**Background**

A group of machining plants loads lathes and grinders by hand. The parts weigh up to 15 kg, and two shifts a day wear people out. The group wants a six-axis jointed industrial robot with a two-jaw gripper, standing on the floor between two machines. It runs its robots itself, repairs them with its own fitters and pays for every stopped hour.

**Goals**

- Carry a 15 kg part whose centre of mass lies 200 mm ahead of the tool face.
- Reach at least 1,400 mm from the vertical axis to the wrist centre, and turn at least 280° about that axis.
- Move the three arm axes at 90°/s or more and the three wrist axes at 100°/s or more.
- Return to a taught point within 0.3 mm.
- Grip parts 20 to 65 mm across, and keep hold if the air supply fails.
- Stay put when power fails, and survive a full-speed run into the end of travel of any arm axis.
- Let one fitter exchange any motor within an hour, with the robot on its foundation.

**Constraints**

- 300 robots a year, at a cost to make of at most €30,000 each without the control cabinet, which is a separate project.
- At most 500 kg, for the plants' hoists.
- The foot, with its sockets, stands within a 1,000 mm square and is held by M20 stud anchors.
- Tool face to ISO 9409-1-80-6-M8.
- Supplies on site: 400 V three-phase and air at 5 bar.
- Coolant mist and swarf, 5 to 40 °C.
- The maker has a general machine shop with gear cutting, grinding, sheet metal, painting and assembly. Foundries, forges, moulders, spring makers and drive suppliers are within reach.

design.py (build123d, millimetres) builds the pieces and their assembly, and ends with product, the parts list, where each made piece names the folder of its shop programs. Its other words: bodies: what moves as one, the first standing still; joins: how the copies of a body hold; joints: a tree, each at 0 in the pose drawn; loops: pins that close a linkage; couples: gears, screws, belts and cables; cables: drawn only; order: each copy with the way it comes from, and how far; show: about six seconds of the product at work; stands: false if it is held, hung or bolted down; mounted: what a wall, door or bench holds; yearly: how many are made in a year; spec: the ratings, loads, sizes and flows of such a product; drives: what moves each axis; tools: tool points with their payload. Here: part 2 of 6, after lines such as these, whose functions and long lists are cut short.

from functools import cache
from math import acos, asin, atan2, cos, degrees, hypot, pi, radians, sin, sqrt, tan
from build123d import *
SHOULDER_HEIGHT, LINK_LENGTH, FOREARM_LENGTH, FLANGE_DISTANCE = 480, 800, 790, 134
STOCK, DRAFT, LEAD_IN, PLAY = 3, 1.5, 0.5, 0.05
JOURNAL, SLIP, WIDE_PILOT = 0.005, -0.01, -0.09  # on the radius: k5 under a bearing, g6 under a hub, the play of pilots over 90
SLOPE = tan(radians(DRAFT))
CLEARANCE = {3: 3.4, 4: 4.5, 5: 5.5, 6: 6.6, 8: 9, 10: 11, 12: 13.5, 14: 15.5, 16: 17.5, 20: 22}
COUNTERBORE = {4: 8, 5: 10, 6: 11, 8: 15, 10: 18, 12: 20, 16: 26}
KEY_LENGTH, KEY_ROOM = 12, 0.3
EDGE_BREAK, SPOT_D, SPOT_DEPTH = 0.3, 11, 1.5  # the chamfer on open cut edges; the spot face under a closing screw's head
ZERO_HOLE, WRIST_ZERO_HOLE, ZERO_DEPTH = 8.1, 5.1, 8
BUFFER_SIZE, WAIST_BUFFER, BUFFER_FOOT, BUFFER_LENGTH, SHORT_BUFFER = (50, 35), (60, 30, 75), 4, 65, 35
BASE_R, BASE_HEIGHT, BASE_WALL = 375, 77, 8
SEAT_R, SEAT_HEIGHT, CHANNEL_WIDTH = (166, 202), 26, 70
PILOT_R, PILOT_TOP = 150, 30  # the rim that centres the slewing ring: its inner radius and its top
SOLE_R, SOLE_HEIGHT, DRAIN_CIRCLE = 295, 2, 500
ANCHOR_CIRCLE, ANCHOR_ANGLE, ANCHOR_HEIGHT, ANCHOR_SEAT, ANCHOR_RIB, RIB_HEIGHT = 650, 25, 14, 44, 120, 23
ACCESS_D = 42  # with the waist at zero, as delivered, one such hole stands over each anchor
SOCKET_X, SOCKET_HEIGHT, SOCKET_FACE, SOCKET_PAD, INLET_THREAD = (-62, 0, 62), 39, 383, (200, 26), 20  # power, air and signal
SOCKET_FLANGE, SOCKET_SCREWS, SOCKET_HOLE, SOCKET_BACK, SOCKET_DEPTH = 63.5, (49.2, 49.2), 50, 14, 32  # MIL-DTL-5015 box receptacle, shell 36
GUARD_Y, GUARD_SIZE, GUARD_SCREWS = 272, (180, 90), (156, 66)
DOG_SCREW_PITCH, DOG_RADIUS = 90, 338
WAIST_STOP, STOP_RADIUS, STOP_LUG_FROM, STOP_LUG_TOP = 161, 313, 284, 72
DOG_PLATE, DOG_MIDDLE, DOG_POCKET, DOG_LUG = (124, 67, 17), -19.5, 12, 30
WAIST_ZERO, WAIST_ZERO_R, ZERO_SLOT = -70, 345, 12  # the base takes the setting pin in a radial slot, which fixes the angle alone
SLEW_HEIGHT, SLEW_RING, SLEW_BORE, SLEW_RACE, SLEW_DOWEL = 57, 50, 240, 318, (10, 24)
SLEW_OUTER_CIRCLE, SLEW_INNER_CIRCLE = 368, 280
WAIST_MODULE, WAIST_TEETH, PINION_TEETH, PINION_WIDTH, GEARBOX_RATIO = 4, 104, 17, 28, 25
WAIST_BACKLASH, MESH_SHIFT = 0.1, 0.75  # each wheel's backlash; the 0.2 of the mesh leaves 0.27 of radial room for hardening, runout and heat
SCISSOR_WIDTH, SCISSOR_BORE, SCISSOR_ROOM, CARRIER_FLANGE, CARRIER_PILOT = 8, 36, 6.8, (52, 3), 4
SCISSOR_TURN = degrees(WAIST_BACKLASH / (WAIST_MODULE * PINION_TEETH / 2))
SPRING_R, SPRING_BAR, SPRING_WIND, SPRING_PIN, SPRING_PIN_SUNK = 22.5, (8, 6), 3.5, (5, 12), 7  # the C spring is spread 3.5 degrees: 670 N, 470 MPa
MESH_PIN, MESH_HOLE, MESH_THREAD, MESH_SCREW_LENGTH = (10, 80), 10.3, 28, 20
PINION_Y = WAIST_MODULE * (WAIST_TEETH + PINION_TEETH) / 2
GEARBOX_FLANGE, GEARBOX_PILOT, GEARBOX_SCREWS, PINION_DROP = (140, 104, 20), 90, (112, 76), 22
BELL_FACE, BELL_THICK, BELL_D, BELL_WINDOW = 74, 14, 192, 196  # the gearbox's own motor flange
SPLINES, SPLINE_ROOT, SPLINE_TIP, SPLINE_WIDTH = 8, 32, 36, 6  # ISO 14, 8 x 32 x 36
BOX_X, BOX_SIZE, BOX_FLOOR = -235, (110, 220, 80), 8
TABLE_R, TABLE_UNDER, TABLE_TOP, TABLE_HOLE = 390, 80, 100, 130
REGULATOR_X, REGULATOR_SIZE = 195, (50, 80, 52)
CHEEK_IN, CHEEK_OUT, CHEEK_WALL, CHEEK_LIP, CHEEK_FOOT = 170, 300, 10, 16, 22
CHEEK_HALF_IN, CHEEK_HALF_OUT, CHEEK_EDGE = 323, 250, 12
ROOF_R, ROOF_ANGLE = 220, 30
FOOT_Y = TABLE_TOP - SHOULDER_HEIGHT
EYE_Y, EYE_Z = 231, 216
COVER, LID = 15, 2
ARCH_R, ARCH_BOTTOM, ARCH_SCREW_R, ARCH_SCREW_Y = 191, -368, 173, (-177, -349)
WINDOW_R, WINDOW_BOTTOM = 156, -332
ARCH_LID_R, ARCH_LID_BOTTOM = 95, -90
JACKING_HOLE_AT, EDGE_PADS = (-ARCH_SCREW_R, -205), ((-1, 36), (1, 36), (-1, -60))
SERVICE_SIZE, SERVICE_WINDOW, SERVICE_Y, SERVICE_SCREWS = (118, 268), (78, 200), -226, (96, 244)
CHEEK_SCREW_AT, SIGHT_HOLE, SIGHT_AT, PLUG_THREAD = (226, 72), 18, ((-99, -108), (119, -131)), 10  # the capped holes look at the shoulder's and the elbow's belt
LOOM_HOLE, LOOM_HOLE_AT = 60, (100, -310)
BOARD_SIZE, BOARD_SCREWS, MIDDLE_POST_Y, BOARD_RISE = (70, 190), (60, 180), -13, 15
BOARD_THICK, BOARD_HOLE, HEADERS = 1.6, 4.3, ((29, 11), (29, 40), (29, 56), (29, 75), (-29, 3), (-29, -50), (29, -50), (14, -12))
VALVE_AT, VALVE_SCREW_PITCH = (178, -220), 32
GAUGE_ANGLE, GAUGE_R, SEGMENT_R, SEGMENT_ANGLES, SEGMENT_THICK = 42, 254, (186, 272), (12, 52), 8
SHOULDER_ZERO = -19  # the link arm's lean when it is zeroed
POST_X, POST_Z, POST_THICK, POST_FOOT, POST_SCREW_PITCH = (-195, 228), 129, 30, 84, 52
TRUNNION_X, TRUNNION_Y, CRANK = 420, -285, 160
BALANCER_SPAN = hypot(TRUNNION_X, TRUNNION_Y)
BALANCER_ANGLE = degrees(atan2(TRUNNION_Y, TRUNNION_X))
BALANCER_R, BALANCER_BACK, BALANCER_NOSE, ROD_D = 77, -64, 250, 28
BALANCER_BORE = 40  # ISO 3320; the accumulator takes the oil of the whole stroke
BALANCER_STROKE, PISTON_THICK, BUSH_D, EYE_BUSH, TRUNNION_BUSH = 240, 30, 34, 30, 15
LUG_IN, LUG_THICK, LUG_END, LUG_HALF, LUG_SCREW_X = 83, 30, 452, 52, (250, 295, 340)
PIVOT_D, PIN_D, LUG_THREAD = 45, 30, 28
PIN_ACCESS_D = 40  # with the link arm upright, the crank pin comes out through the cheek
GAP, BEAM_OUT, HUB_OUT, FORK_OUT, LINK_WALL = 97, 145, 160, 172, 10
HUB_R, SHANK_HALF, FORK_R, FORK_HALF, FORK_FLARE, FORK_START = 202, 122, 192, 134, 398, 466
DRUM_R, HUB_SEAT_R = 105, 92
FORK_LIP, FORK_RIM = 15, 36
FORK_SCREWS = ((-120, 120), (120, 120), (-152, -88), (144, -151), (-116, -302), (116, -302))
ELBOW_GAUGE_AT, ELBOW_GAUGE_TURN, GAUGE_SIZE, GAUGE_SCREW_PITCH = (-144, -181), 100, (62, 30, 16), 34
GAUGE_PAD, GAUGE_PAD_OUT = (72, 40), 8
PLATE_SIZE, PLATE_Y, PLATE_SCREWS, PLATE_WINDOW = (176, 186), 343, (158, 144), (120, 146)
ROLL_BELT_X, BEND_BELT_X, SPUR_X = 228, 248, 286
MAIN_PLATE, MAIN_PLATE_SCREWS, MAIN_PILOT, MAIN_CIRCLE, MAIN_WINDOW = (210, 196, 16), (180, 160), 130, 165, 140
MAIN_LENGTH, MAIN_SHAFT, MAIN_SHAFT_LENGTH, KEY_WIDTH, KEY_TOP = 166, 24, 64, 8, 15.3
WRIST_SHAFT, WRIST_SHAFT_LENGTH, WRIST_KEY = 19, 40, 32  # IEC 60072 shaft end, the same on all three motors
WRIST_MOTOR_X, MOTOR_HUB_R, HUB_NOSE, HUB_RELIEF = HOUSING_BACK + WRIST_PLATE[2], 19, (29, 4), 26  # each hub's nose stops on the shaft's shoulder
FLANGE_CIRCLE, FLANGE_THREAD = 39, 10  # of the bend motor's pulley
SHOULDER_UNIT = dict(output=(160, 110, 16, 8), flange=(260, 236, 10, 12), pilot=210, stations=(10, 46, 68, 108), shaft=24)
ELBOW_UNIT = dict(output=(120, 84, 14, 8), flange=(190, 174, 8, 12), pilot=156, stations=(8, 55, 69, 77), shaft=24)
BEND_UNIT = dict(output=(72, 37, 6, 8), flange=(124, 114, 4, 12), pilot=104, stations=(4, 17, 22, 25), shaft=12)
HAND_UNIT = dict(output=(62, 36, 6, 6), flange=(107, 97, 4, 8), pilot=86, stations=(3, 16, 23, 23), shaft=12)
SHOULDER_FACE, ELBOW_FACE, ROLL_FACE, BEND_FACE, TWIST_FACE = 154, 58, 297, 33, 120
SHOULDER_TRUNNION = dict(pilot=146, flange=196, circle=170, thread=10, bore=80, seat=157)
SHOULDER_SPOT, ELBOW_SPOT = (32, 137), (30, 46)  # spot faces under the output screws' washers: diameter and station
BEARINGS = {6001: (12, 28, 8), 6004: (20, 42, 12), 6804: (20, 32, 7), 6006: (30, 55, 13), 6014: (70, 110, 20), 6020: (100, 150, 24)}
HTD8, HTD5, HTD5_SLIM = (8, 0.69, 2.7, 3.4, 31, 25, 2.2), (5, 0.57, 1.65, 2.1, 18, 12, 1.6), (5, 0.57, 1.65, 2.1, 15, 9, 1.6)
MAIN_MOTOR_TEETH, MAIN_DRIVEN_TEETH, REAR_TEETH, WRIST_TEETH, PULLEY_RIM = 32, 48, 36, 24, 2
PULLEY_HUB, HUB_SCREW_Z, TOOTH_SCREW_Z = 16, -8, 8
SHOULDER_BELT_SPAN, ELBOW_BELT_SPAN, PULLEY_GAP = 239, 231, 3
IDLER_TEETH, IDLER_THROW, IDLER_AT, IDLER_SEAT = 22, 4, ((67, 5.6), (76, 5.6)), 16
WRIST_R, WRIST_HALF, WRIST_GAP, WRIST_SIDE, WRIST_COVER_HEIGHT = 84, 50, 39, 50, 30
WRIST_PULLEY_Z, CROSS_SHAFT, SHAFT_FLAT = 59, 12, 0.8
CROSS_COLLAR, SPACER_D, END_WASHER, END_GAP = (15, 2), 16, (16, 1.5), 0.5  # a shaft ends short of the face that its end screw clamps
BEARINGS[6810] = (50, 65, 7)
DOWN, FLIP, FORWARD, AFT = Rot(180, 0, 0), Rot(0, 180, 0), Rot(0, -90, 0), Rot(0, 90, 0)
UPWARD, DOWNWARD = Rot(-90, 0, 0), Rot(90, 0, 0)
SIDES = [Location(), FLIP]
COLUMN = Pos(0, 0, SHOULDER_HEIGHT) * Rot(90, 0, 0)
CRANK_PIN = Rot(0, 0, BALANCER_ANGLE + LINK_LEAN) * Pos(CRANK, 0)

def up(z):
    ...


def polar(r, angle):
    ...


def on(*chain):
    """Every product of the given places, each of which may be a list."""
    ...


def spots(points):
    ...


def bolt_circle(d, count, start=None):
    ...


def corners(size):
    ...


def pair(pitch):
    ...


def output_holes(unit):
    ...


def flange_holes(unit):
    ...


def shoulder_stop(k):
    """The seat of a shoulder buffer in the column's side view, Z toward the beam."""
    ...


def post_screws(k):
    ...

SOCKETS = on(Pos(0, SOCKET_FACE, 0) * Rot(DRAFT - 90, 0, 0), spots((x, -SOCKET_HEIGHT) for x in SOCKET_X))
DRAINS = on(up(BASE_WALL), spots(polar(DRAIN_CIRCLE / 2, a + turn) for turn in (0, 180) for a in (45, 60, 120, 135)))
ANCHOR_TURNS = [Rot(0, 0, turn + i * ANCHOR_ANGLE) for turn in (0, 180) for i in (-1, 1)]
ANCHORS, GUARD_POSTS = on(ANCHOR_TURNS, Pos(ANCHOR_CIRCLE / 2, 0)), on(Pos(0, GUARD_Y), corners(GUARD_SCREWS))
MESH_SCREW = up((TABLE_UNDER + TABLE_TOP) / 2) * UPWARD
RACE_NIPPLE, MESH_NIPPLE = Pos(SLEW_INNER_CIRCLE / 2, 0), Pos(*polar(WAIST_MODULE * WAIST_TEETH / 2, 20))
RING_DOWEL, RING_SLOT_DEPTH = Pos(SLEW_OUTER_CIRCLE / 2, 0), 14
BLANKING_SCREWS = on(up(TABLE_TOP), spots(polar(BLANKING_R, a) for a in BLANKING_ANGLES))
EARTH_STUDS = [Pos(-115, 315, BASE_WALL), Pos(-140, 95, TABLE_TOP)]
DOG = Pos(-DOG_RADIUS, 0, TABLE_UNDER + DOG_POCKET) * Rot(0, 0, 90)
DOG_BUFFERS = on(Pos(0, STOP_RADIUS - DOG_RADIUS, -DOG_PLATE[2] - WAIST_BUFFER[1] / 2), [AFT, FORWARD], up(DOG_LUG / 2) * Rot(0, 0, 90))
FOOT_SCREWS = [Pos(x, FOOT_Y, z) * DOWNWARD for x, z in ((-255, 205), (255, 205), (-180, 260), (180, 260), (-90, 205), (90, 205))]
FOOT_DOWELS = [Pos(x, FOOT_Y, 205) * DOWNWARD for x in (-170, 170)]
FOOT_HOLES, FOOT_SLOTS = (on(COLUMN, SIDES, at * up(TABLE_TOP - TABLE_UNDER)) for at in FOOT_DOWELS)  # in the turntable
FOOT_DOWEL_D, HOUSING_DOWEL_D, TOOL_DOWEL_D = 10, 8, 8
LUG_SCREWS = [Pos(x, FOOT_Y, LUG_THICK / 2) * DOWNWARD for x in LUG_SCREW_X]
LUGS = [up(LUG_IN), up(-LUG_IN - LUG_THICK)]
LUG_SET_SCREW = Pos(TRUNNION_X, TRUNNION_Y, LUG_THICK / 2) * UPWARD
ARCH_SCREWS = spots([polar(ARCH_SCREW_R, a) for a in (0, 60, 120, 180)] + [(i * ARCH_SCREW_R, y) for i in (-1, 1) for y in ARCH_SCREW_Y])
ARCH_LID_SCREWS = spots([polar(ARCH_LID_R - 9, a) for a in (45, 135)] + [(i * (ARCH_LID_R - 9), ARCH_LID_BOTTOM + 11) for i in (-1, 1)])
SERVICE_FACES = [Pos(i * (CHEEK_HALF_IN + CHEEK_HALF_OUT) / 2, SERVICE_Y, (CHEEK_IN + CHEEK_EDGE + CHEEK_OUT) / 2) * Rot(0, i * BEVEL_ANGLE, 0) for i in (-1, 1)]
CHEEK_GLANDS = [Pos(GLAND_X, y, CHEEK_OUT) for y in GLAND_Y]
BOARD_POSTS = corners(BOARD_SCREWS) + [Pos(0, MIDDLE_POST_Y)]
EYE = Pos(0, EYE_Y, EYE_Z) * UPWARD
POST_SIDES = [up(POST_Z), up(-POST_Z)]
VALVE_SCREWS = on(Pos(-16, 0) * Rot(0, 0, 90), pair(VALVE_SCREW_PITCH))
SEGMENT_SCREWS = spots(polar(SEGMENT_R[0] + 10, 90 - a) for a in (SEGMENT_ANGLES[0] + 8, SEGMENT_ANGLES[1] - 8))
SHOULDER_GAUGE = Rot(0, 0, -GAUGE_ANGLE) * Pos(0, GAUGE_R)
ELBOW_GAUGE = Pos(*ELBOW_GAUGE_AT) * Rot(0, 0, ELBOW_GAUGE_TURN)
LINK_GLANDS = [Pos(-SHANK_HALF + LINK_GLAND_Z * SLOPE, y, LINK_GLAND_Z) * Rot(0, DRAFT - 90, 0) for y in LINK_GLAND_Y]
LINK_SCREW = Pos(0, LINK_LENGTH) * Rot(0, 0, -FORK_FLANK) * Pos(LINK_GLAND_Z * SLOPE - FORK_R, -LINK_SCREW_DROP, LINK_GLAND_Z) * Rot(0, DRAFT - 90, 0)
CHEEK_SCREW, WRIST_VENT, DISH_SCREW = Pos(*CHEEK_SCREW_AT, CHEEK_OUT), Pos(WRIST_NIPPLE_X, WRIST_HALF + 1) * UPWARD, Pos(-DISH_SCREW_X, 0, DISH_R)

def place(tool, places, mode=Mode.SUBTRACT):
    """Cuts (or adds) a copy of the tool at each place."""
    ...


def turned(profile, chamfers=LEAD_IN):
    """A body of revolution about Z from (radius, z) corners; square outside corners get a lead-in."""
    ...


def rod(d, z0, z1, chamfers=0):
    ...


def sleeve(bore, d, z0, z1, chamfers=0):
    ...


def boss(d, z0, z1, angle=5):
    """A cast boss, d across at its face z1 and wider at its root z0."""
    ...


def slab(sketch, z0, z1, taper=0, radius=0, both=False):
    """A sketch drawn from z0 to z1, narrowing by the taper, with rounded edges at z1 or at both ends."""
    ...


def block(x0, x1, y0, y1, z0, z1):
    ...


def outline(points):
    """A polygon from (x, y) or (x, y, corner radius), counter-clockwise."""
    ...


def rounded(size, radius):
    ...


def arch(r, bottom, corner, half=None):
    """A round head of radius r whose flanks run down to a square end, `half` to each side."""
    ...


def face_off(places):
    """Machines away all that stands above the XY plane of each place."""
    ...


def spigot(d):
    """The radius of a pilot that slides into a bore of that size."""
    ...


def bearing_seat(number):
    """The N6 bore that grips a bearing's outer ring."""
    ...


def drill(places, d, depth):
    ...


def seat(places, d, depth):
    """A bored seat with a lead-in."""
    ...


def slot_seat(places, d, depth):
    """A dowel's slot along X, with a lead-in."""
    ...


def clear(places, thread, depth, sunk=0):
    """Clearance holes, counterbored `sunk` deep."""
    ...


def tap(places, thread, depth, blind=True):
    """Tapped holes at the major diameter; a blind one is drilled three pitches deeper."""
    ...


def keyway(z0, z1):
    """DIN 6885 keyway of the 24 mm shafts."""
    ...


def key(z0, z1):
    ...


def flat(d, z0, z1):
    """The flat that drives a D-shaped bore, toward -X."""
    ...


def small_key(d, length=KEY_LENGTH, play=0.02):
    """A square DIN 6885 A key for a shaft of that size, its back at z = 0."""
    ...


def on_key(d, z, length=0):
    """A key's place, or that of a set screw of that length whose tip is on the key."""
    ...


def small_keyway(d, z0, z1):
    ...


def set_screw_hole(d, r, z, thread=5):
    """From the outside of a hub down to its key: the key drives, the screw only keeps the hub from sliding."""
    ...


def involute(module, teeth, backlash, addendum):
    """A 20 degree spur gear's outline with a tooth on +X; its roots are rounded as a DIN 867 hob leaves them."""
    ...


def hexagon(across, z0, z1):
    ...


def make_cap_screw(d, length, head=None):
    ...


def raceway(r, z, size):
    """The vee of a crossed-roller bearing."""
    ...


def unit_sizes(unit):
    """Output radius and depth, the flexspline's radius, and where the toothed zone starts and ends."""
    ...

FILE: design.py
def wave_generator(unit, hub_end, shaft_end=None):
    _, depth, cup, start, end = unit_sizes(unit)
    hub, r = unit["shaft"] / 2 + 4, unit["shaft"] / 2 - 0.01
    shaft = [(r, hub_end), (r, shaft_end), (0, shaft_end)] if shaft_end else [(0, hub_end)]
    return turned([(0, depth + 2 + PLAY), (hub, depth + 2 + PLAY), (hub, start), (cup - 1 - PLAY, start), (cup - 1 - PLAY, end + 0.2), (hub, end + 0.2), (hub, hub_end), *shaft], 0.3)


def make_main_wave_generator(unit, pulley_z):
    end = pulley_z + HTD8[4] - 1
    with BuildPart() as wave:
        add(wave_generator(unit, pulley_z, end))
        key(pulley_z + 2, end - 2)
        tap(up(end), 8, 19, blind=False)
    return wave.part


def make_bend_wave_generator():
    start = WRIST_PULLEY_Z - BEND_FACE
    with BuildPart() as wave:
        add(wave_generator(BEND_UNIT, start, start + HTD5_SLIM[4]))
        place(small_key(CROSS_SHAFT), on_key(CROSS_SHAFT, start + HTD5_SLIM[4] / 2), Mode.ADD)
    return wave.part


def make_hollow_wave_generator(unit, d):
    """A wave generator whose bore has a flat for its shaft."""
    length = unit["stations"][3]
    with BuildPart() as bore:
        add(rod(d + 0.04, 0, length))
        flat(d + 0.04, 0, length)
    with BuildPart() as wave:
        add(wave_generator(unit, length - (0.5 if unit is HAND_UNIT else 0)))
        add(bore.part, mode=Mode.SUBTRACT)
    return wave.part


# Pulleys and belts
def tip_radius(belt, teeth):
    return round(belt[0] * teeth / (2 * pi) - belt[1], 2)


def grooves(belt, teeth):
    """Cuts the round HTD grooves from the rim up. The rims of a pair lie on opposite sides, 2 further apart than the belt is wide."""
    tip, (_, _, r, depth, width, _, _) = tip_radius(belt, teeth), belt
    with BuildSketch() as groove:
        with Locations((tip - depth + 2 * r, 0)):
            SlotCenterToCenter(2 * r, 2 * r)
    place(slab(groove.sketch, PULLEY_RIM, width + 1), [Rot(0, 0, 360 * k / teeth) for k in range(teeth)])


def pulley_blank(belt, teeth, inside, hub=()):
    """A pulley with one rim, at z = 0; `inside` runs down its bore and `hub` back to the rim."""
    tip = tip_radius(belt, teeth)
    return turned([*hub, (tip + 3, 0), (tip + 3, PULLEY_RIM), (tip, PULLEY_RIM), (tip, belt[4]), *inside])


@cache
def main_pulley(teeth):
    with BuildPart() as pulley:
        add(pulley_blank(HTD8, teeth, [(MAIN_SHAFT / 2, HTD8[4]), (MAIN_SHAFT / 2, 0)]))
        grooves(HTD8, teeth)
        keyway(0, HTD8[4])
    return pulley.part


def make_main_motor_pulley():
    return main_pulley(MAIN_MOTOR_TEETH)


def make_main_driven_pulley():
    return main_pulley(MAIN_DRIVEN_TEETH)


ROLL_HUB_R = 24
ROLL_MOTOR_HUB, BEND_MOTOR_HUB = WRIST_MOTOR_X - ROLL_BELT_X - HTD5[4], WRIST_MOTOR_X - BEND_BELT_X - PULLEY_RIM - HTD5[4]
MOTOR_SCREW_Z = WRIST_SHAFT_LENGTH - 8  # from the shaft's shoulder: ahead of the housing's wall, where a key reaches it
PULLEY_FLANGE_SCREWS = bolt_circle(FLANGE_CIRCLE, 3)


def motor_hub(length):
    """The outline of a hub that reaches back to its motor: down the bore, round the nose and up the outside."""
    end, nose = WRIST_SHAFT_LENGTH - length, HUB_NOSE[1] - length
    return [(HUB_RELIEF / 2, HTD5[4]), (HUB_RELIEF / 2, end), (WRIST_SHAFT / 2, end), (WRIST_SHAFT / 2, -length), (HUB_NOSE[0] / 2, -length), (HUB_NOSE[0] / 2, nose), (MOTOR_HUB_R, nose)]


def make_wrist_motor_pulley():
    with BuildPart() as pulley:
        add(pulley_blank(HTD5, REAR_TEETH, motor_hub(ROLL_MOTOR_HUB), [(MOTOR_HUB_R, 0)]))
        grooves(HTD5, REAR_TEETH)
        small_keyway(WRIST_SHAFT, -ROLL_MOTOR_HUB, HTD5[4])
        set_screw_hole(WRIST_SHAFT, MOTOR_HUB_R, MOTOR_SCREW_Z - ROLL_MOTOR_HUB)
    return pulley.part


def make_bend_motor_pulley():
    """Its rim lies at the free end, and is screwed on once the grooves are cut."""
    tip, back = tip_radius(HTD5, REAR_TEETH), PULLEY_RIM + 1
    with BuildPart() as pulley:
        add(turned([(MOTOR_HUB_R, back), (tip, back), (tip, HTD5[4]), *motor_hub(BEND_MOTOR_HUB)]))
        grooves(HTD5, REAR_TEETH)
        small_keyway(WRIST_SHAFT, -BEND_MOTOR_HUB, HTD5[4])
        set_screw_hole(WRIST_SHAFT, MOTOR_HUB_R, MOTOR_SCREW_Z - BEND_MOTOR_HUB)
        tap(on(up(HTD5[4]), PULLEY_FLANGE_SCREWS), 4, FLANGE_THREAD)
    return pulley.part


def make_pulley_flange():
    with BuildSketch() as disc:
        Circle(tip_radius(HTD5, REAR_TEETH) + 3)
        Circle(HUB_RELIEF / 2, mode=Mode.SUBTRACT)
    return sheet_lid(disc.sketch, PULLEY_FLANGE_SCREWS, 4)


def make_roll_pulley():
    d, width = bearing_seat(6804), BEARINGS[6804][2]
    with BuildPart() as pulley:
        add(pulley_blank(HTD5, REAR_TEETH, [(d / 2, HTD5[4]), (d / 2, HTD5[4] - width), (15, HTD5[4] - width), (15, -PULLEY_HUB)], [(ROLL_HUB_R, -PULLEY_HUB), (ROLL_HUB_R, 0)]))
        grooves(HTD5, REAR_TEETH)
        small_keyway(30, -PULLEY_HUB, HTD5[4])
        set_screw_hole(30, ROLL_HUB_R, HUB_SCREW_Z)
    return pulley.part


def make_bend_pulley():
    with BuildPart() as pulley:
        add(pulley_blank(HTD5, REAR_TEETH, [(10, HTD5[4]), (10, 0)]))
        grooves(HTD5, REAR_TEETH)
        small_keyway(20, 0, HTD5[4])
        set_screw_hole(20, tip_radius(HTD5, REAR_TEETH), TOOTH_SCREW_Z)
    return pulley.part


@cache
def make_wrist_pulley():
    with BuildPart() as pulley:
        add(pulley_blank(HTD5_SLIM, WRIST_TEETH, [(CROSS_SHAFT / 2, HTD5_SLIM[4]), (CROSS_SHAFT / 2, 0)]))
        grooves(HTD5_SLIM, WRIST_TEETH)
        small_keyway(CROSS_SHAFT, 0, HTD5_SLIM[4])
        set_screw_hole(CROSS_SHAFT, tip_radius(HTD5_SLIM, WRIST_TEETH), TOOTH_SCREW_Z)
    return pulley.part


@cache
def make_belt_idler():
    """A toothed idler on an eccentric hub, at the slack end of its throw. A spanner on the foot turns it into the belt; its screw clamps it."""
    rise, face = WRIST_PULLEY_Z - WRIST_SIDE, HTD5_SLIM[4] - PULLEY_RIM
    with BuildPart() as wheel:
        add(rod(2 * tip_radius(HTD5_SLIM, IDLER_TEETH), PULLEY_RIM, face))
        grooves(HTD5_SLIM, IDLER_TEETH)
    with BuildPart() as idler:
        place(wheel.part, Pos(0, -IDLER_THROW, rise), Mode.ADD)  # the wheel turns on a ball bearing, but is drawn as one with its hub
        add(hexagon(16, 0, rise + 4))
        clear(up(rise + face), 6, rise + face, rise + face - IDLER_SEAT)
    return idler.part


def make_belt(belt, teeth, other, span):
    """A toothed belt, round a pulley at the origin and another at x = span."""
    # Only the belt's back is drawn, without its teeth
    a, b = tip_radius(belt, teeth) + 0.02, tip_radius(belt, other) + 0.02
    angle = degrees(acos((a - b) / span))
    with BuildPart() as band:
        for grow, mode in ((belt[6], Mode.ADD), (0, Mode.SUBTRACT)):
            (ax, ay), (bx, by) = polar(a + grow, angle), polar(b + grow, angle)
            with BuildSketch(Plane.XY.offset((belt[4] - belt[5]) / 2)):
                with BuildLine():
                    ThreePointArc((ax, ay), (-a - grow, 0), (ax, -ay))
                    Line((ax, -ay), (span + bx, -by))
                    ThreePointArc((span + bx, -by), (span + b + grow, 0), (span + bx, by))
                    Line((span + bx, by), (ax, ay))
                make_face()
            extrude(amount=belt[5], mode=mode)
    return band.part


# Base and waist. A casting is first drawn as cast, with its machining stock, and then machined
# The pattern maker's small inside fillets are mostly left off
def stop_lug():
    """The wedge that the waist's buffers meet; its flanks lie square to them."""
    reach = DOG_LUG / 2 + WAIST_BUFFER[2] - (DOG * DOG_BUFFERS[0]).position.Z * SLOPE
    flank = [(Rot(0, 0, WAIST_STOP - 180) * Pos(r, reach)).position for r in (STOP_LUG_FROM, BASE_R - 14)]
    return slab(outline([(flank[0].X, flank[0].Y, 4), (flank[1].X, flank[1].Y), (flank[1].X, -flank[1].Y), (flank[0].X, -flank[0].Y, 4)]), 5, STOP_LUG_TOP, DRAFT)


def base_casting():
    with BuildPart() as base:
        soles = [p for a, b in (SEAT_R, (SOLE_R, BASE_R - 1)) for p in ((a - 1, SOLE_HEIGHT), (a, -STOCK), (b, -STOCK), (b + 1, SOLE_HEIGHT))]
        add(turned([(0, SOLE_HEIGHT), *soles, (BASE_R - 2, BASE_HEIGHT - 2), (BASE_R - 4, BASE_HEIGHT), (BASE_R - BASE_WALL - 1, BASE_HEIGHT),
                    (BASE_R - BASE_WALL - 3, BASE_WALL), (0, BASE_WALL)], 0))
        fillet(base.edges().filter_by(GeomType.CIRCLE).filter_by_position(Axis.Z, BASE_WALL, BASE_WALL), 5)
        with BuildPart():
            add(turned([(PILOT_R - 1, 5), (SEAT_R[1] + 3, 5), (SEAT_R[1], PILOT_TOP), (PILOT_R, PILOT_TOP)], 0))
            place(slab(rounded((CHANNEL_WIDTH, 100), 5), 40, 0, 5), Pos(0, SLEW_OUTER_CIRCLE / 2))
        rib = Pos((SEAT_R[1] + BASE_R) / 2 - 6, 0) * slab(rounded((BASE_R - SEAT_R[1], 11), 4), 5, RIB_HEIGHT - 5, 5)
        place(rib, Rot(0, 0, 270), Mode.ADD)
        with BuildPart():
            place(slab(rounded((BASE_R, ANCHOR_RIB), 4), 5, RIB_HEIGHT, 10), on(ANCHOR_TURNS, Pos(ANCHOR_CIRCLE / 2, 0)), Mode.ADD)
            add(sleeve(SLEW_OUTER_CIRCLE, 2 * BASE_R - 12, 0, BASE_HEIGHT), mode=Mode.INTERSECT)
        add(stop_lug())
        place(boss(16, 5, SEAT_HEIGHT + STOCK), GUARD_POSTS, Mode.ADD)
        place(slab(rounded(SOCKET_PAD, 4), SOLE_HEIGHT, BASE_HEIGHT - 3, DRAFT), Pos(0, SOCKET_FACE - SOCKET_PAD[1] / 2 - SOLE_HEIGHT * SLOPE), Mode.ADD)
    return base.part


def zero_slot():
    with BuildSketch() as slot:
        with Locations((WAIST_ZERO_R, 0)):
            SlotOverall(ZERO_SLOT, ZERO_HOLE)
    return slot.sketch


def make_base():
    pilot, rim = spigot(SLEW_RACE), SEAT_R[1] + 5
    with BuildPart() as base:
        add(base_casting())
        face_off(DOWN)
        place(turned([(pilot, SEAT_HEIGHT), (rim, SEAT_HEIGHT), (rim, PILOT_TOP), (pilot - LEAD_IN, PILOT_TOP), (pilot, PILOT_TOP - LEAD_IN)], 0), Location())
        slot_seat(up(SEAT_HEIGHT) * RING_DOWEL, SLEW_DOWEL[0], RING_SLOT_DEPTH)
        place(rod(20, SEAT_HEIGHT, BASE_HEIGHT), GUARD_POSTS)
        tap(on(up(SEAT_HEIGHT), GUARD_POSTS), 5, 10)
        place(rod(ANCHOR_SEAT, ANCHOR_HEIGHT, BASE_HEIGHT), ANCHORS)
        clear(on(up(ANCHOR_HEIGHT), ANCHORS), 20, ANCHOR_HEIGHT)
        tap(on(up(SEAT_HEIGHT), bolt_circle(SLEW_OUTER_CIRCLE, 12)), 12, SEAT_HEIGHT, blind=False)
        drill(SOCKETS[::2], SOCKET_HOLE, SOCKET_DEPTH)
        tap(on(SOCKETS[::2], corners(SOCKET_SCREWS)), 4, 10)
        tap(SOCKETS[1], INLET_THREAD, SOCKET_DEPTH, blind=False)
        tap(EARTH_STUDS[0], 6, BASE_WALL, blind=False)
        clear(DRAINS, 6, BASE_WALL)
        add(slab(zero_slot(), STOP_LUG_TOP - ZERO_DEPTH, STOP_LUG_TOP), mode=Mode.SUBTRACT)
    return base.part


def make_trunk_guard():
    """It holds the trunks down where the pinion passes over them."""
    return sheet_lid(rounded(GUARD_SIZE, 8), corners(GUARD_SCREWS))


def make_rim_seal():
    return sleeve(2 * (BASE_R - BASE_WALL - 0.5), 2 * (BASE_R - 4.5), BASE_HEIGHT, TABLE_UNDER - PLAY)


def make_slewing_gear_ring():
    with BuildPart() as ring:
        extrude(involute(WAIST_MODULE, WAIST_TEETH, WAIST_BACKLASH, WAIST_MODULE), amount=SLEW_RING, dir=(0, 0, 1))
        r = SLEW_RACE / 2
        add(turned([(0, 0), (r + LEAD_IN, 0), (r, LEAD_IN), *raceway(r, SLEW_HEIGHT / 2, 10), (r, SLEW_RING), (0, SLEW_RING)], 0), mode=Mode.SUBTRACT)
        clear(on(up(SLEW_RING), bolt_circle(SLEW_OUTER_CIRCLE, 12)), 12, SLEW_RING, 13)
        seat(RING_DOWEL * DOWN, SLEW_DOWEL[0], SLEW_DOWEL[1] / 2 + 3)
    return ring.part


def make_slewing_inner_ring():
    r, low = SLEW_RACE / 2 + WIDE_PILOT, SLEW_HEIGHT - SLEW_RING
    with BuildPart() as ring:
        add(turned([(SLEW_BORE / 2, low), (r, low), *raceway(r, SLEW_HEIGHT / 2, 10), (r, SLEW_HEIGHT), (SLEW_BORE / 2, SLEW_HEIGHT)], 1))
        tap(on(up(SLEW_HEIGHT), bolt_circle(SLEW_INNER_CIRCLE, 12)), 12, 26, blind=False)
        drill(up(SLEW_HEIGHT) * RACE_NIPPLE, 4, SLEW_HEIGHT / 2 + 3)
        drill(up(SLEW_HEIGHT / 2) * RACE_NIPPLE * FORWARD, 3, 32)
    return ring.part


TABLE_NOTCHES = [Rot(0, 0, a) * Pos(TABLE_R, 0) for a in (-124, -68)]
NOTCH_SIZE, NOTCH_DEPTH, TABLE_CHAMFER = (36, 64), 6, 1.5


def gearbox_seat():
    with BuildSketch() as oblong:
        with Locations((0, PINION_Y)):
            SlotCenterToCenter(2 * MESH_SHIFT, GEARBOX_PILOT, rotation=90)
    return oblong.sketch


def dog_outline(play=0):
    return Pos(0, DOG_MIDDLE) * rounded((DOG_PLATE[0] + play, DOG_PLATE[1] + play), 9)


def make_turntable():
    thick, under = TABLE_TOP - TABLE_UNDER, up(TABLE_TOP - TABLE_UNDER)
    with BuildPart() as table:
        add(rod(2 * TABLE_R, TABLE_UNDER, TABLE_TOP))
        chamfer(table.edges().group_by(Axis.Z)[-1], TABLE_CHAMFER)
        chamfer(table.edges().group_by(Axis.Z)[0], LEAD_IN)
        seat(up(TABLE_TOP), TABLE_HOLE, thick)
        seat(up(TABLE_UNDER) * DOWN, SLEW_RACE, SEAT_HEIGHT + SLEW_HEIGHT - TABLE_UNDER)
        add(slab(gearbox_seat(), TABLE_UNDER, TABLE_TOP), mode=Mode.SUBTRACT)
        drill(MESH_SCREW * up(TABLE_R), MESH_HOLE, TABLE_R - PINION_Y)
        tap(MESH_SCREW * up(TABLE_R), 12, MESH_THREAD, blind=False)
        place(slab(rounded(NOTCH_SIZE, 11), TABLE_TOP - NOTCH_DEPTH, TABLE_TOP), TABLE_NOTCHES)
        clear(on(up(TABLE_TOP), bolt_circle(SLEW_INNER_CIRCLE, 12)), 12, thick)
        place(slab(dog_outline(PLAY), 0, -DOG_POCKET), DOG)
        clear(on(DOG * DOWN, pair(DOG_SCREW_PITCH)), 16, thick)
        tap(on(Pos(0, PINION_Y, TABLE_TOP), corners(GEARBOX_SCREWS)), 12, thick, blind=False)
        drill(on(up(TABLE_TOP), ANCHORS), ACCESS_D, thick)
        drill(Pos(*polar(WAIST_ZERO_R, -WAIST_ZERO), TABLE_TOP), ZERO_HOLE, thick)
        tap(on(up(TABLE_TOP), [RACE_NIPPLE, MESH_NIPPLE]), 6, thick, blind=False)
        tap(BLANKING_SCREWS, 8, 10)
        tap(EARTH_STUDS[1], 6, 9)
        clear(on(COLUMN, SIDES, FOOT_SCREWS, under) + on(COLUMN, LUGS, LUG_SCREWS, under) + on(COLUMN, POST_SIDES, post_screws(0) + post_screws(1), under), 12, thick, 9)
        seat(FOOT_HOLES, FOOT_DOWEL_D, thick)
        slot_seat(FOOT_SLOTS, FOOT_DOWEL_D, thick)
        tap(on(Pos(BOX_X, 0, TABLE_TOP), box_screws(BOX_SIZE)) + on(Pos(REGULATOR_X, 0, TABLE_TOP), box_screws(REGULATOR_SIZE)), 5, 10)
    return table.part


def box_screws(size):
    return corners((size[0] - 20, size[1] - 20))


def make_junction_box(size):
    with BuildPart() as box:
        add(slab(rounded(size, 5), 0, size[2], radius=2))
        clear(on(up(size[2]), box_screws(size)), 5, size[2], size[2] - BOX_FLOOR)
    return box.part


def make_waist_dog():
    """Its lug carries a buffer on each side; the pocket in the turntable takes the blow."""
    thick, height = DOG_PLATE[2], DOG_PLATE[2] + WAIST_BUFFER[1]
    with BuildPart() as dog:
        add(slab(dog_outline(), 0, -height))
        place(block(DOG_LUG / 2, DOG_PLATE[0], -DOG_PLATE[1], DOG_PLATE[1], -height, -thick), [Location(), Rot(0, 0, 180)])
        tap(pair(DOG_SCREW_PITCH), 16, thick, blind=False)
        tap(DOG_BUFFERS[0], 8, DOG_LUG, blind=False)
    return dog.part


def gear(blank, module, teeth, width, backlash):
    """Cuts teeth in a blank, from z = 0 to the width."""
    with BuildPart() as spaces:
        add(rod(module * (teeth + 4), 0, width))
        extrude(involute(module, teeth, backlash, module + 0.2), amount=width, dir=(0, 0, 1), mode=Mode.SUBTRACT)
    with BuildPart() as wheel:
        add(blank)
        add(spaces.part, mode=Mode.SUBTRACT)
    return wheel.part


SPLINE_TURNS = [Rot(0, 0, 360 * k / SPLINES) for k in range(SPLINES)]
SPRING_PIN_ANGLE = 360 / PINION_TEETH  # each pin lies under a tooth
PINION_PIN, SCISSOR_PIN = spots(polar(SPRING_R, i * SPRING_PIN_ANGLE) for i in (1, -1))
SPLINE_END = CARRIER_PILOT + END_GAP - PINION_DROP - PINION_WIDTH


def waist_pinion_blank(stock=0):
    with BuildPart() as blank:
        add(rod(WAIST_MODULE * (PINION_TEETH + 2), 0, PINION_WIDTH))
        seat(up(PINION_WIDTH), SPLINE_ROOT - 2 * stock, PINION_WIDTH)
    return blank.part


def make_waist_pinion():
    with BuildPart() as pinion:
        add(gear(waist_pinion_blank(), WAIST_MODULE, PINION_TEETH, PINION_WIDTH, WAIST_BACKLASH))
        place(block(0, SPLINE_TIP / 2, -SPLINE_WIDTH / 2, SPLINE_WIDTH / 2, 0, PINION_WIDTH), SPLINE_TURNS)
        seat(PINION_PIN * DOWN, SPRING_PIN[0], SPRING_PIN_SUNK + 2)
    return pinion.part


def scissor_wheel_blank():
    with BuildPart() as blank:
        add(rod(WAIST_MODULE * (PINION_TEETH + 2), 0, SCISSOR_WIDTH))
        seat(DOWN, SCISSOR_BORE, SCISSOR_WIDTH)
    return blank.part


def make_scissor_wheel():
    with BuildPart() as wheel:
        add(gear(scissor_wheel_blank(), WAIST_MODULE, PINION_TEETH, SCISSOR_WIDTH, WAIST_BACKLASH))
        seat(up(SCISSOR_WIDTH) * SCISSOR_PIN, SPRING_PIN[0], SCISSOR_WIDTH)
    return wheel.part


@cache
def make_scissor_pin():
    """A coiled pin as it sits. It grips in any hole of 5 to 5.12, so hardening the teeth can't loosen it."""
    d, length = SPRING_PIN
    return sleeve(0.6 * d, d, 0, length, 0.3)


CARRIER_SEAT = 5  # the screw's head, under the pinion


def make_scissor_carrier():
    """It clamps the pinion on its spline, and the scissor wheel turns on it; z = 0 is the pinion's underside."""
    hole, head, pilot, journal, rim = CLEARANCE[8] / 2, COUNTERBORE[8] / 2, spigot(SPLINE_ROOT) - PLAY, SCISSOR_BORE / 2 - PLAY, CARRIER_FLANGE[0] / 2
    land = -SCISSOR_ROOM - SCISSOR_WIDTH
    end = land - CARRIER_FLANGE[1]
    return turned([(head, end), (rim, end), (rim, land), (journal, land), (journal, 0), (pilot, 0), (pilot, CARRIER_PILOT), (hole, CARRIER_PILOT), (hole, -CARRIER_SEAT), (head, -CARRIER_SEAT)], 0.3)


SPRING_GAP = SPRING_PIN_ANGLE - SCISSOR_TURN + degrees(asin(SPRING_PIN[0] / 2 / SPRING_R))  # to each side of +X


def make_scissor_spring():
    """Its ends bear on the two pins, and draw them together."""
    with BuildPart() as spring:
        with BuildSketch(Plane.XZ.rotated((0, 0, SPRING_GAP))):
            with Locations((SPRING_R, 0)):
                Rectangle(*SPRING_BAR)
        revolve(axis=Axis.Z, revolution_arc=360 - 2 * SPRING_GAP)
    return spring.part


# The waist's right-angle gearbox stands on the turntable; its input looks toward +Y, and carries and centres the motor
GEARBOX_INPUT = Pos(0, 0, -FOOT_Y - SHOULDER_BELT_SPAN) * UPWARD * Rot(0, 0, 180)
BELL_TURN = Rot(0, 0, -45)

def make_waist_gearbox_case():
    thick, half, back = GEARBOX_FLANGE[2], GEARBOX_PILOT / 2, BELL_FACE - BELL_THICK
    with BuildPart() as case:
        extrude(rounded(GEARBOX_FLANGE, 6), amount=thick)
        add(rod(GEARBOX_PILOT - 6, thick, 100))
        place(slab(rounded((GEARBOX_PILOT, GEARBOX_PILOT), 8), 5 - half, back), GEARBOX_INPUT, Mode.ADD)
        place(rod(BELL_D, back, BELL_FACE, 1), GEARBOX_INPUT, Mode.ADD)
        add(rod(GEARBOX_PILOT - 0.04, -18, 2, 1))
        place(turned([(0, 4), (24, 4), (24, 10), (21, 10), (21, BELL_FACE), (0, BELL_FACE)], 0), GEARBOX_INPUT)
        seat(GEARBOX_INPUT * up(BELL_FACE), MAIN_PILOT, 4)
        clear(on(GEARBOX_INPUT * BELL_TURN * up(BELL_FACE), bolt_circle(MAIN_CIRCLE, 4, 0)), 10, BELL_THICK)
        add(turned([(0, -18), (22.5, -18), (22.5, 10), (34, 10), (34, 80), (12, 80), (12, 119), (0, 119)], 0), mode=Mode.SUBTRACT)
        clear(on(up(thick), corners(GEARBOX_SCREWS)), 12, thick)
    return case.part


def make_waist_gearbox_input():
    floor = BELL_FACE - MAIN_SHAFT_LENGTH - 1
    mouth = floor + HTD8[4] - 2
    with BuildPart() as hub:
        add(turned([(0, 4 + PLAY), (24 - PLAY, 4 + PLAY), (24 - PLAY, 10 - PLAY), (21 - PLAY, 10 - PLAY), (21 - PLAY, mouth), (MAIN_SHAFT / 2, mouth), (MAIN_SHAFT / 2, floor), (0, floor)]))
        keyway(floor, mouth)
    return hub.part


def make_waist_gearbox_output():
    end, root, flank = SPLINE_END, SPLINE_ROOT / 2 + SLIP, SPLINE_WIDTH / 2 - JOURNAL
    with BuildPart() as shaft:
        add(turned([(0, end), (root, end), (root, -PINION_DROP), (22.5 - PLAY, -PINION_DROP), (22.5 - PLAY, 10 + PLAY), (33, 10 + PLAY),
                    (33, 80 - PLAY), (9.5, 80 - PLAY), (9.5, 116.9), (0, 116.9)]))
        place(block(0, SPLINE_TIP / 2 - KEY_ROOM, -flank, flank, end + 1, -PINION_DROP), SPLINE_TURNS, Mode.ADD)
        tap(up(end) * DOWN, 8, 19, blind=False)
    return shaft.part


# Column cheek: the origin on the shoulder axis, in the middle of the robot
def house(inset, bottom, corner):
    half, r = CHEEK_HALF_IN + 1 - inset, ROOF_R - inset
    apex = r / cos(radians(ROOF_ANGLE))
    eaves = apex - half * tan(radians(ROOF_ANGLE))
    return outline([(-half, bottom, corner), (half, bottom, corner), (half, eaves, corner), (0, apex, r), (-half, eaves, corner)])


def cheek_outside():
    with BuildPart() as cheek:
        add(slab(house(0, FOOT_Y - 5.5, 5), CHEEK_IN, CHEEK_OUT + STOCK, DRAFT))
        face_off(SERVICE_FACES)
        roof = [e for e in cheek.edges() if e.center().Y > 60 and e.bounding_box().min.Y > 50 and e.bounding_box().min.Z > CHEEK_OUT]
        fillet(roof, 9)
        place(slab(rounded((40, 58), 5), CHEEK_IN, CHEEK_IN + 22, 5), [Pos(i * (CHEEK_HALF_IN - 8), y) for i, y in EDGE_PADS], Mode.ADD)
        place(slab(rounded((48, 40), 6), CHEEK_IN, EYE_Z + 24, DRAFT, 4), Pos(0, EYE_Y + STOCK - 19), Mode.ADD)
    return cheek.part


def cheek_room():
    floor = CHEEK_IN + CHEEK_WALL
    with BuildPart() as room:
        add(slab(house(CHEEK_WALL + 1, FOOT_Y + CHEEK_FOOT - 2, 12), floor, CHEEK_OUT - CHEEK_LIP, DRAFT, 5, both=True))
        face_off(on(SERVICE_FACES, up(-CHEEK_WALL)))
        place(slab(rounded(SERVICE_WINDOW, 12), -CHEEK_WALL - 1, 0), SERVICE_FACES, Mode.ADD)
        add(slab(arch(WINDOW_R, WINDOW_BOTTOM, 20), CHEEK_OUT - CHEEK_LIP - 1, CHEEK_OUT + 40, 2))
        add(boss(SHOULDER_UNIT["flange"][0] + 6, floor - 1, SHOULDER_FACE + SHOULDER_UNIT["stations"][1] + STOCK, 20), mode=Mode.SUBTRACT)
        add(boss(SHOULDER_UNIT["pilot"] - 12, floor + 30, CHEEK_IN - 40, 2))
    return room.part


GEARBOX_NOTCH, GEARBOX_ROOM = Pos(0, FOOT_Y, PINION_Y) * DOWNWARD, (GEARBOX_FLANGE[0] + 2, GEARBOX_FLANGE[1] + 4)


@cache
def make_column_cheek():
    land = SHOULDER_FACE + SHOULDER_UNIT["stations"][1]
    with BuildPart() as cheek:
        add(cheek_outside())
        add(cheek_room(), mode=Mode.SUBTRACT)
        face_off([up(CHEEK_OUT), Pos(0, FOOT_Y) * DOWNWARD, EYE])
        place(rod(SHOULDER_UNIT["flange"][0] + 16, land, land + 10), Location())
        seat(up(land), SHOULDER_UNIT["pilot"], land - CHEEK_IN)
        tap(on(up(land), flange_holes(SHOULDER_UNIT)), 10, land - CHEEK_IN, blind=False)
        tap(on(up(CHEEK_OUT), ARCH_SCREWS), 10, CHEEK_LIP + 1, blind=False)
        tap(CHEEK_GLANDS, 16, CHEEK_LIP, blind=False)
        tap(CHEEK_SCREW, 5, PLUG_THREAD)
        tap(FOOT_SCREWS, 12, CHEEK_FOOT + 2, blind=False)
        seat(FOOT_DOWELS, FOOT_DOWEL_D, CHEEK_FOOT + 2)
        tap(EYE, 16, 26, blind=False)
        place(slab(rounded(GEARBOX_ROOM, 7), FOOT_Y - WINDOW_BOTTOM - 3, 1), GEARBOX_NOTCH)
        tap(on(SERVICE_FACES, corners(SERVICE_SCREWS)), 5, CHEEK_WALL, blind=False)
        inside = up(CHEEK_IN + CHEEK_WALL)
        drill(inside * Pos(*LOOM_HOLE_AT), LOOM_HOLE, CHEEK_WALL)
        drill(on(up(CHEEK_IN), spots(polar(CRANK, a) for a in (BALANCER_ANGLE, 180 - BALANCER_ANGLE)), DOWN), PIN_ACCESS_D, 2 * CHEEK_WALL)
        tap(on(inside, SEGMENT_SCREWS), 5, CHEEK_WALL, blind=False)
    return cheek.part


@cache
def make_stop_post(k):
    """Stands on the turntable under a beam of the link arm, and takes its buffer's blow in compression."""
    left, right = sorted(tuple(at.position)[:2] for at in on(shoulder_stop(k), pair(BUFFER_SIZE[0] + 6)))
    with BuildPart() as post:
        extrude(outline([(POST_X[k] - POST_FOOT / 2, FOOT_Y), (POST_X[k] + POST_FOOT / 2, FOOT_Y), (*right, 3), (*left, 3)]), amount=POST_THICK / 2, both=True)
        tap(post_screws(k), 12, LUG_THREAD)
        tap(shoulder_stop(k), 8, 14)
    return post.part


COVER_CHAMFER, COVER_HATCH = 3, 136


def cover_plate(sketch, lid_screws):
    """A side cover with the hatch over its joint's axis."""
    with BuildPart() as cover:
        extrude(sketch, amount=COVER)
        chamfer(cover.edges().group_by(Axis.Z)[-1], COVER_CHAMFER)
        seat(up(COVER), COVER_HATCH, COVER)
        tap(on(up(COVER), lid_screws), 5, COVER, blind=False)
    return cover.part


def motor_seat(span, sight):
    drill(Pos(*sight, COVER), SIGHT_HOLE, COVER)
    seat(Pos(0, -span, COVER), MAIN_WINDOW, COVER)
    tap(on(Pos(0, -span, COVER), corners(MAIN_PLATE_SCREWS)), 10, COVER, blind=False)


def make_column_cover():
    with BuildPart() as cover:
        add(cover_plate(arch(ARCH_R, ARCH_BOTTOM, 8), ARCH_LID_SCREWS))
        motor_seat(SHOULDER_BELT_SPAN, SIGHT_AT[0])
        clear(on(up(COVER), ARCH_SCREWS), 10, COVER, 5)
        tap(on(Pos(*VALVE_AT, COVER), VALVE_SCREWS), 4, COVER, blind=False)
        tap(Pos(*JACKING_HOLE_AT, COVER), 8, COVER, blind=False)
    return cover.part


def make_waist_cover():
    """The far cheek's cover, which passes over the waist motor without touching it"""
    with BuildPart() as cover:
        add(cover_plate(arch(ARCH_R, ARCH_BOTTOM, 8), ARCH_LID_SCREWS))
        seat(Pos(0, -SHOULDER_BELT_SPAN, COVER), BELL_WINDOW, COVER)
        clear(on(up(COVER), ARCH_SCREWS), 10, COVER, 5)
    return cover.part


def sheet_lid(sketch, screws, thread=5):
    with BuildPart() as lid:
        extrude(sketch, amount=LID)
        clear(on(up(LID), screws), thread, LID)
    return lid.part


@cache
def make_arch_lid():
    return sheet_lid(arch(ARCH_LID_R, ARCH_LID_BOTTOM, 6), ARCH_LID_SCREWS)


@cache
def make_service_plate():
    return sheet_lid(rounded(SERVICE_SIZE, 6), corners(SERVICE_SCREWS))


def make_board_plate():
    """The service plate that the terminal board comes out with."""
    with BuildPart() as plate:
        add(make_service_plate())
        clear(on(up(LID), BOARD_POSTS), 4, LID)
    return plate.part


def make_gauge_segment():
    (inner, outer), (a, b) = SEGMENT_R, (90 - angle for angle in SEGMENT_ANGLES)
    with BuildPart() as segment:
        with BuildSketch():
            with BuildLine():
                ThreePointArc(polar(outer, b), polar(outer, (a + b) / 2), polar(outer - 24, a))
                Line(polar(outer - 24, a), polar(inner, a))
                ThreePointArc(polar(inner, a), polar(inner, (a + b) / 2), polar(inner, b))
                Line(polar(inner, b), polar(outer, b))
            make_face()
            fillet(vertices(), 5)
        extrude(amount=SEGMENT_THICK)
        clear(on(SEGMENT_SCREWS, DOWN), 5, SEGMENT_THICK, 5)
        tap(on(up(SEGMENT_THICK), SHOULDER_GAUGE, pair(GAUGE_SCREW_PITCH)), 6, SEGMENT_THICK, blind=False)
        clear(up(SEGMENT_THICK) * SHOULDER_GAUGE, 8, SEGMENT_THICK)
    return segment.part


@cache
def make_gauge_block():
    """Guides the setting pin to its hole in the next link."""
    with BuildPart() as gauge:
        extrude(rounded(GAUGE_SIZE, 3), amount=GAUGE_SIZE[2])
        clear(on(up(GAUGE_SIZE[2]), pair(GAUGE_SCREW_PITCH)), 6, GAUGE_SIZE[2], 3)
        drill(up(GAUGE_SIZE[2]), ZERO_HOLE, GAUGE_SIZE[2])
    return gauge.part


def make_terminal_board():
    with BuildPart() as board:
        with BuildSketch():
            Rectangle(*BOARD_SIZE)
            with Locations(*BOARD_POSTS):
                Circle(BOARD_HOLE / 2, mode=Mode.SUBTRACT)
        extrude(amount=BOARD_THICK)
    return board.part


VALVE_SIZE, VALVE_PORT_X, VALVE_PORT_Y = (66, 50, 26), (-14, 18), 46


def make_valve_body():
    with BuildPart() as valve:
        extrude(rounded(VALVE_SIZE, 3), amount=VALVE_SIZE[2])
        ports = [Pos(x, 0, VALVE_SIZE[2] / 2) * UPWARD for x in VALVE_PORT_X] + [Pos(x, 0, VALVE_SIZE[2] / 2) * DOWNWARD for x in (-8, 16)]
        place(turned([(0, 24), (7.5, 24), (7.5, 34), (5.5, 34), (5.5, VALVE_PORT_Y), (0, VALVE_PORT_Y)]), ports, Mode.ADD)
        add(rod(10, 0, VALVE_SIZE[2] + 3, 1))  # the hand override
        place(make_cap_screw(4, 8), on(up(VALVE_SIZE[2]) * Rot(0, 0, 180), VALVE_SCREWS), Mode.ADD)
        clear(on(up(VALVE_SIZE[2]), VALVE_SCREWS), 4, VALVE_SIZE[2])
    return valve.part


@cache
def make_valve_solenoid():
    with BuildPart() as coil:
        add(slab(rounded((36, 40), 4), 1, VALVE_SIZE[2]))
        add(block(-12, 12, 20, 46, 3, VALVE_SIZE[2] - 2))
    return coil.part


# Counterbalance: X runs from the trunnion to the crank pin
@cache
def make_balancer_lug():
    top, low, toe, heel = TRUNNION_Y + LUG_HALF - 4, TRUNNION_Y - LUG_HALF, LUG_SCREW_X[0] - 22, LUG_SCREW_X[-1] + 22
    with BuildPart() as lug:
        extrude(outline([(toe, FOOT_Y), (heel, FOOT_Y), (heel, low, 12), (LUG_END, low, 4), (LUG_END, top, 4), (toe + 70, top, 20), (toe, FOOT_Y + 50, 20)]), amount=LUG_THICK)
        seat(Pos(TRUNNION_X, TRUNNION_Y, LUG_THICK), PIVOT_D, LUG_THICK)
        tap(LUG_SCREWS, 12, LUG_THREAD)
        tap(LUG_SET_SCREW * up(top - TRUNNION_Y), 8, 28, blind=False)
    return lug.part


PIVOT_GROOVE, PIVOT_NOSE, GROUND_PIN, GRINDING_STOCK = 2, 17, PIN_D - 0.04, 0.1
PISTON_AT = BALANCER_BACK + 16


@cache
def make_balancer_pivot(stock=0):
    r, middle, nose = PIVOT_D / 2 - 0.02, LUG_THICK / 2, GROUND_PIN / 2 + stock
    with BuildPart() as pivot:
        add(turned([(0, -PIVOT_NOSE), (nose, -PIVOT_NOSE), (nose, 0), (r, 0), (r, LUG_THICK + 2), (0, LUG_THICK + 2)]))
        add(sleeve(2 * (r - PIVOT_GROOVE), PIVOT_D, middle - 5, middle + 5), mode=Mode.SUBTRACT)
    return pivot.part


def make_balancer_cylinder():
    head = PISTON_AT + PISTON_THICK + BALANCER_STROKE
    with BuildPart() as barrel:
        place(turned([(0, BALANCER_BACK), (BALANCER_R - 8, BALANCER_BACK), (BALANCER_R, BALANCER_BACK + 8), (BALANCER_R, BALANCER_NOSE - 14), (BALANCER_R - 14, BALANCER_NOSE), (0, BALANCER_NOSE)]), AFT, Mode.ADD)
        add(rod(64, 0.2 - LUG_IN, LUG_IN - 0.2, 1))
        place(turned([(0, BALANCER_BACK + 14), (BALANCER_BORE / 2, BALANCER_BACK + 14), (BALANCER_BORE / 2, head), (ROD_D / 2 + PLAY, head),
                      (ROD_D / 2 + PLAY, BALANCER_NOSE), (0, BALANCER_NOSE)], 0), AFT)
        seat(on(SIDES, up(LUG_IN - 0.2)), BUSH_D, PIVOT_NOSE + 1)
    return barrel.part


def make_balancer_accumulator():
    with BuildPart() as vessel:
        add(rod(78, -BALANCER_BACK, 84 - BALANCER_BACK))
        fillet(vessel.edges().sort_by(Axis.Z)[-1], 30)
        place(hexagon(13, 30, 45), up(52 - BALANCER_BACK) * AFT, Mode.ADD)  # the charging valve's cap
    return vessel.part


def make_balancer_rod():
    eye = BALANCER_SPAN - CRANK
    with BuildPart() as piston:
        place(turned([(0, PISTON_AT), (BALANCER_BORE / 2 - PLAY, PISTON_AT), (BALANCER_BORE / 2 - PLAY, PISTON_AT + PISTON_THICK), (ROD_D / 2, PISTON_AT + PISTON_THICK), (ROD_D / 2, eye), (0, eye)]), AFT, Mode.ADD)
        place(rod(62, -18, 18, 2), Pos(eye, 0), Mode.ADD)
        seat(Pos(eye, 0, 18), BUSH_D, 36)
    return piston.part


@cache
def make_pivot_bush(length):
    return sleeve(PIN_D + 0.02, BUSH_D + 0.06, 0, length, LEAD_IN)


PIN_SEAT, PIN_SEAT_D, PIN_FLOAT = 146, 44, 0.5
PIN_END = PIN_SEAT + PIN_FLOAT  # the screw clamps its washer on the pin's end, and leaves the link arm's beams unstrained


def make_crank_pin(stock=0):
    r = GROUND_PIN / 2 + stock
    with BuildPart() as pin:
        add(turned([(0, -PIN_END), (r, -PIN_END), (r, PIN_SEAT), (19, PIN_SEAT), (19, PIN_SEAT + 8), (0, PIN_SEAT + 8)], 1))
        tap([up(-PIN_END) * DOWN, up(PIN_SEAT + 8)], 10, 20)  # a screw in the head holds the pin while it is tightened, and draws it out
    return pin.part


# Link arm: two hollow beams on a drum; the forearm's tail swings between them
def link_outline(inset):
    half = SHANK_HALF - inset
    with BuildSketch() as side:
        Circle(HUB_R - inset)
        with Locations((0, LINK_LENGTH)):
            add(arch(FORK_R - inset, FORK_FLARE - LINK_LENGTH, 0, half))
        with Locations((0, FORK_START / 2)):
            Rectangle(2 * half, FORK_START)
        fillet([v for v in side.vertices() if 100 < v.Y < HUB_R], 70 + inset)
    return side.sketch


def link_outside():
    with BuildPart() as link:
        add(slab(link_outline(0), 0, FORK_OUT + STOCK, DRAFT))
        step = outline([(-BEAM_OUT, -300), (-BEAM_OUT, FORK_START - 22, 10), (-FORK_OUT - 2 * STOCK, FORK_START + 2), (-FORK_OUT - 2 * STOCK, -300)])
        place(slab(step, -300, 300), AFT)
        add(boss(2 * HUB_R - 34, BEAM_OUT - 1, HUB_OUT + STOCK, 25))
        place(slab(rounded(GAUGE_PAD, 8), 0, FORK_OUT + STOCK, DRAFT), Pos(0, LINK_LENGTH) * ELBOW_GAUGE * Pos(0, GAUGE_PAD_OUT), Mode.ADD)
        mirror(about=Plane.XY)
    return link.part


def link_gap():
    """The room between the beams."""
    with BuildPart() as gap:
        place(slab(rounded((2 * HUB_R + 100, LINK_LENGTH + 2 * HUB_R + 100), 20), 0, GAP, 3), Pos(0, LINK_LENGTH / 2), Mode.ADD)
        place(boss(2 * DRUM_R, GAP, 0, 1), Location())
        fillet(gap.faces().sort_by(Axis.Z)[-1].inner_wires()[0].edges(), 6)
        mirror(about=Plane.XY)
    return gap.part


def link_room():
    floor, elbow = GAP + LINK_WALL, Pos(0, LINK_LENGTH)
    fork = lambda inset, corner: elbow * arch(FORK_R - inset, FORK_START - LINK_LENGTH + inset, corner, FORK_HALF - inset)
    with BuildPart() as room:
        add(slab(link_outline(LINK_WALL + 3), floor, BEAM_OUT - LINK_WALL, DRAFT))
        add(slab(fork(LINK_WALL + 5, 12), floor + 10, FORK_OUT - FORK_LIP, DRAFT, 4))
        add(slab(fork(FORK_RIM, 20), FORK_OUT - FORK_LIP - 1, FORK_OUT + 40, 2))
        place(slab(rounded(PLATE_WINDOW, 20), floor + 10, BEAM_OUT + 40, 2), Pos(0, PLATE_Y), Mode.ADD)
        add(boss(2 * (DRUM_R - LINK_WALL) - 4, 0, floor + 10, 1))
        add(boss(56, floor, HUB_OUT + 40, 2))
        add(turned([(HUB_SEAT_R, floor + 10), (HUB_R - 16, floor + 10), (HUB_R - 22, HUB_OUT - LINK_WALL), (HUB_SEAT_R + 12, HUB_OUT - LINK_WALL)], 0))
        place(boss(ELBOW_UNIT["flange"][0] + 6, floor - 1, ELBOW_FACE + ELBOW_UNIT["stations"][1] + STOCK, 30), elbow)
        place(boss(ELBOW_UNIT["pilot"] - 12, floor + 20, GAP, 2), elbow, Mode.ADD)
        place(boss(54, floor - 1, HUB_OUT, 2), CRANK_PIN)
        place(boss(20, floor - 1, FORK_OUT - FORK_LIP + 1, 2), elbow * ELBOW_GAUGE)
        mirror(about=Plane.XY)
    return room.part


def make_link_arm():
    elbow, land, far = Pos(0, LINK_LENGTH), ELBOW_FACE + ELBOW_UNIT["stations"][1], SHOULDER_TRUNNION
    inside = BEAM_OUT - LINK_WALL
    with BuildPart() as link:
        add(link_outside())
        add(link_gap(), mode=Mode.SUBTRACT)
        add(link_room(), mode=Mode.SUBTRACT)
        face_off(on(SIDES, up(FORK_OUT)))
        place(rod(2 * HUB_R, HUB_OUT, FORK_OUT), SIDES)
        # Shoulder: the reducer's pilot on the near side, the trunnion's on the far side
        seat(up(HUB_OUT), SHOULDER_UNIT["output"][0], HUB_OUT - SHOULDER_FACE)
        clear(on(up(SHOULDER_FACE), output_holes(SHOULDER_UNIT)), SHOULDER_UNIT["output"][2], SHOULDER_FACE - inside)
        drill(on(up(inside - 1), output_holes(SHOULDER_UNIT), DOWN), SHOULDER_SPOT[0], SHOULDER_SPOT[1] - inside + 1)
        drill(up(BEAM_OUT) * Rot(0, 0, -SHOULDER_ZERO) * SHOULDER_GAUGE, ZERO_HOLE, LINK_WALL)
        seat(FLIP * up(HUB_OUT), far["flange"] + 4, HUB_OUT - far["seat"])
        seat(FLIP * up(far["seat"]), far["pilot"], far["seat"] - inside)
        tap(on(FLIP * up(far["seat"]), bolt_circle(far["circle"], 8)), far["thread"], far["seat"] - inside, blind=False)
        seat(on(CRANK_PIN, SIDES, up(HUB_OUT)), PIN_SEAT_D, HUB_OUT - PIN_SEAT)
        seat(on(CRANK_PIN, SIDES, up(PIN_SEAT)), PIN_D, PIN_SEAT - GAP)
        # Elbow
        place(rod(ELBOW_UNIT["flange"][0] + 16, land, land + 10), on(elbow, SIDES))
        seat(on(elbow, SIDES, up(land)), ELBOW_UNIT["pilot"], land - GAP)
        tap(on(elbow, SIDES, up(land), flange_holes(ELBOW_UNIT)), 8, land - GAP, blind=False)
        tap(on(elbow, SIDES, up(FORK_OUT), spots(FORK_SCREWS)), 10, FORK_LIP + 4)
        tap(on(elbow, up(FORK_OUT), ELBOW_GAUGE, pair(GAUGE_SCREW_PITCH)), 6, 9)
        clear(elbow * up(FORK_OUT) * ELBOW_GAUGE, 10, FORK_OUT - GAP)
        tap(on(SIDES, Pos(0, PLATE_Y, BEAM_OUT), corners(PLATE_SCREWS)), 5, LINK_WALL, blind=False)
        tap(LINK_GLANDS, 16, LINK_WALL + 2, blind=False)
        drill(LINK_SCREW, SPOT_D, SPOT_DEPTH)
        tap(LINK_SCREW, 5, LINK_WALL + 2, blind=False)
    return link.part
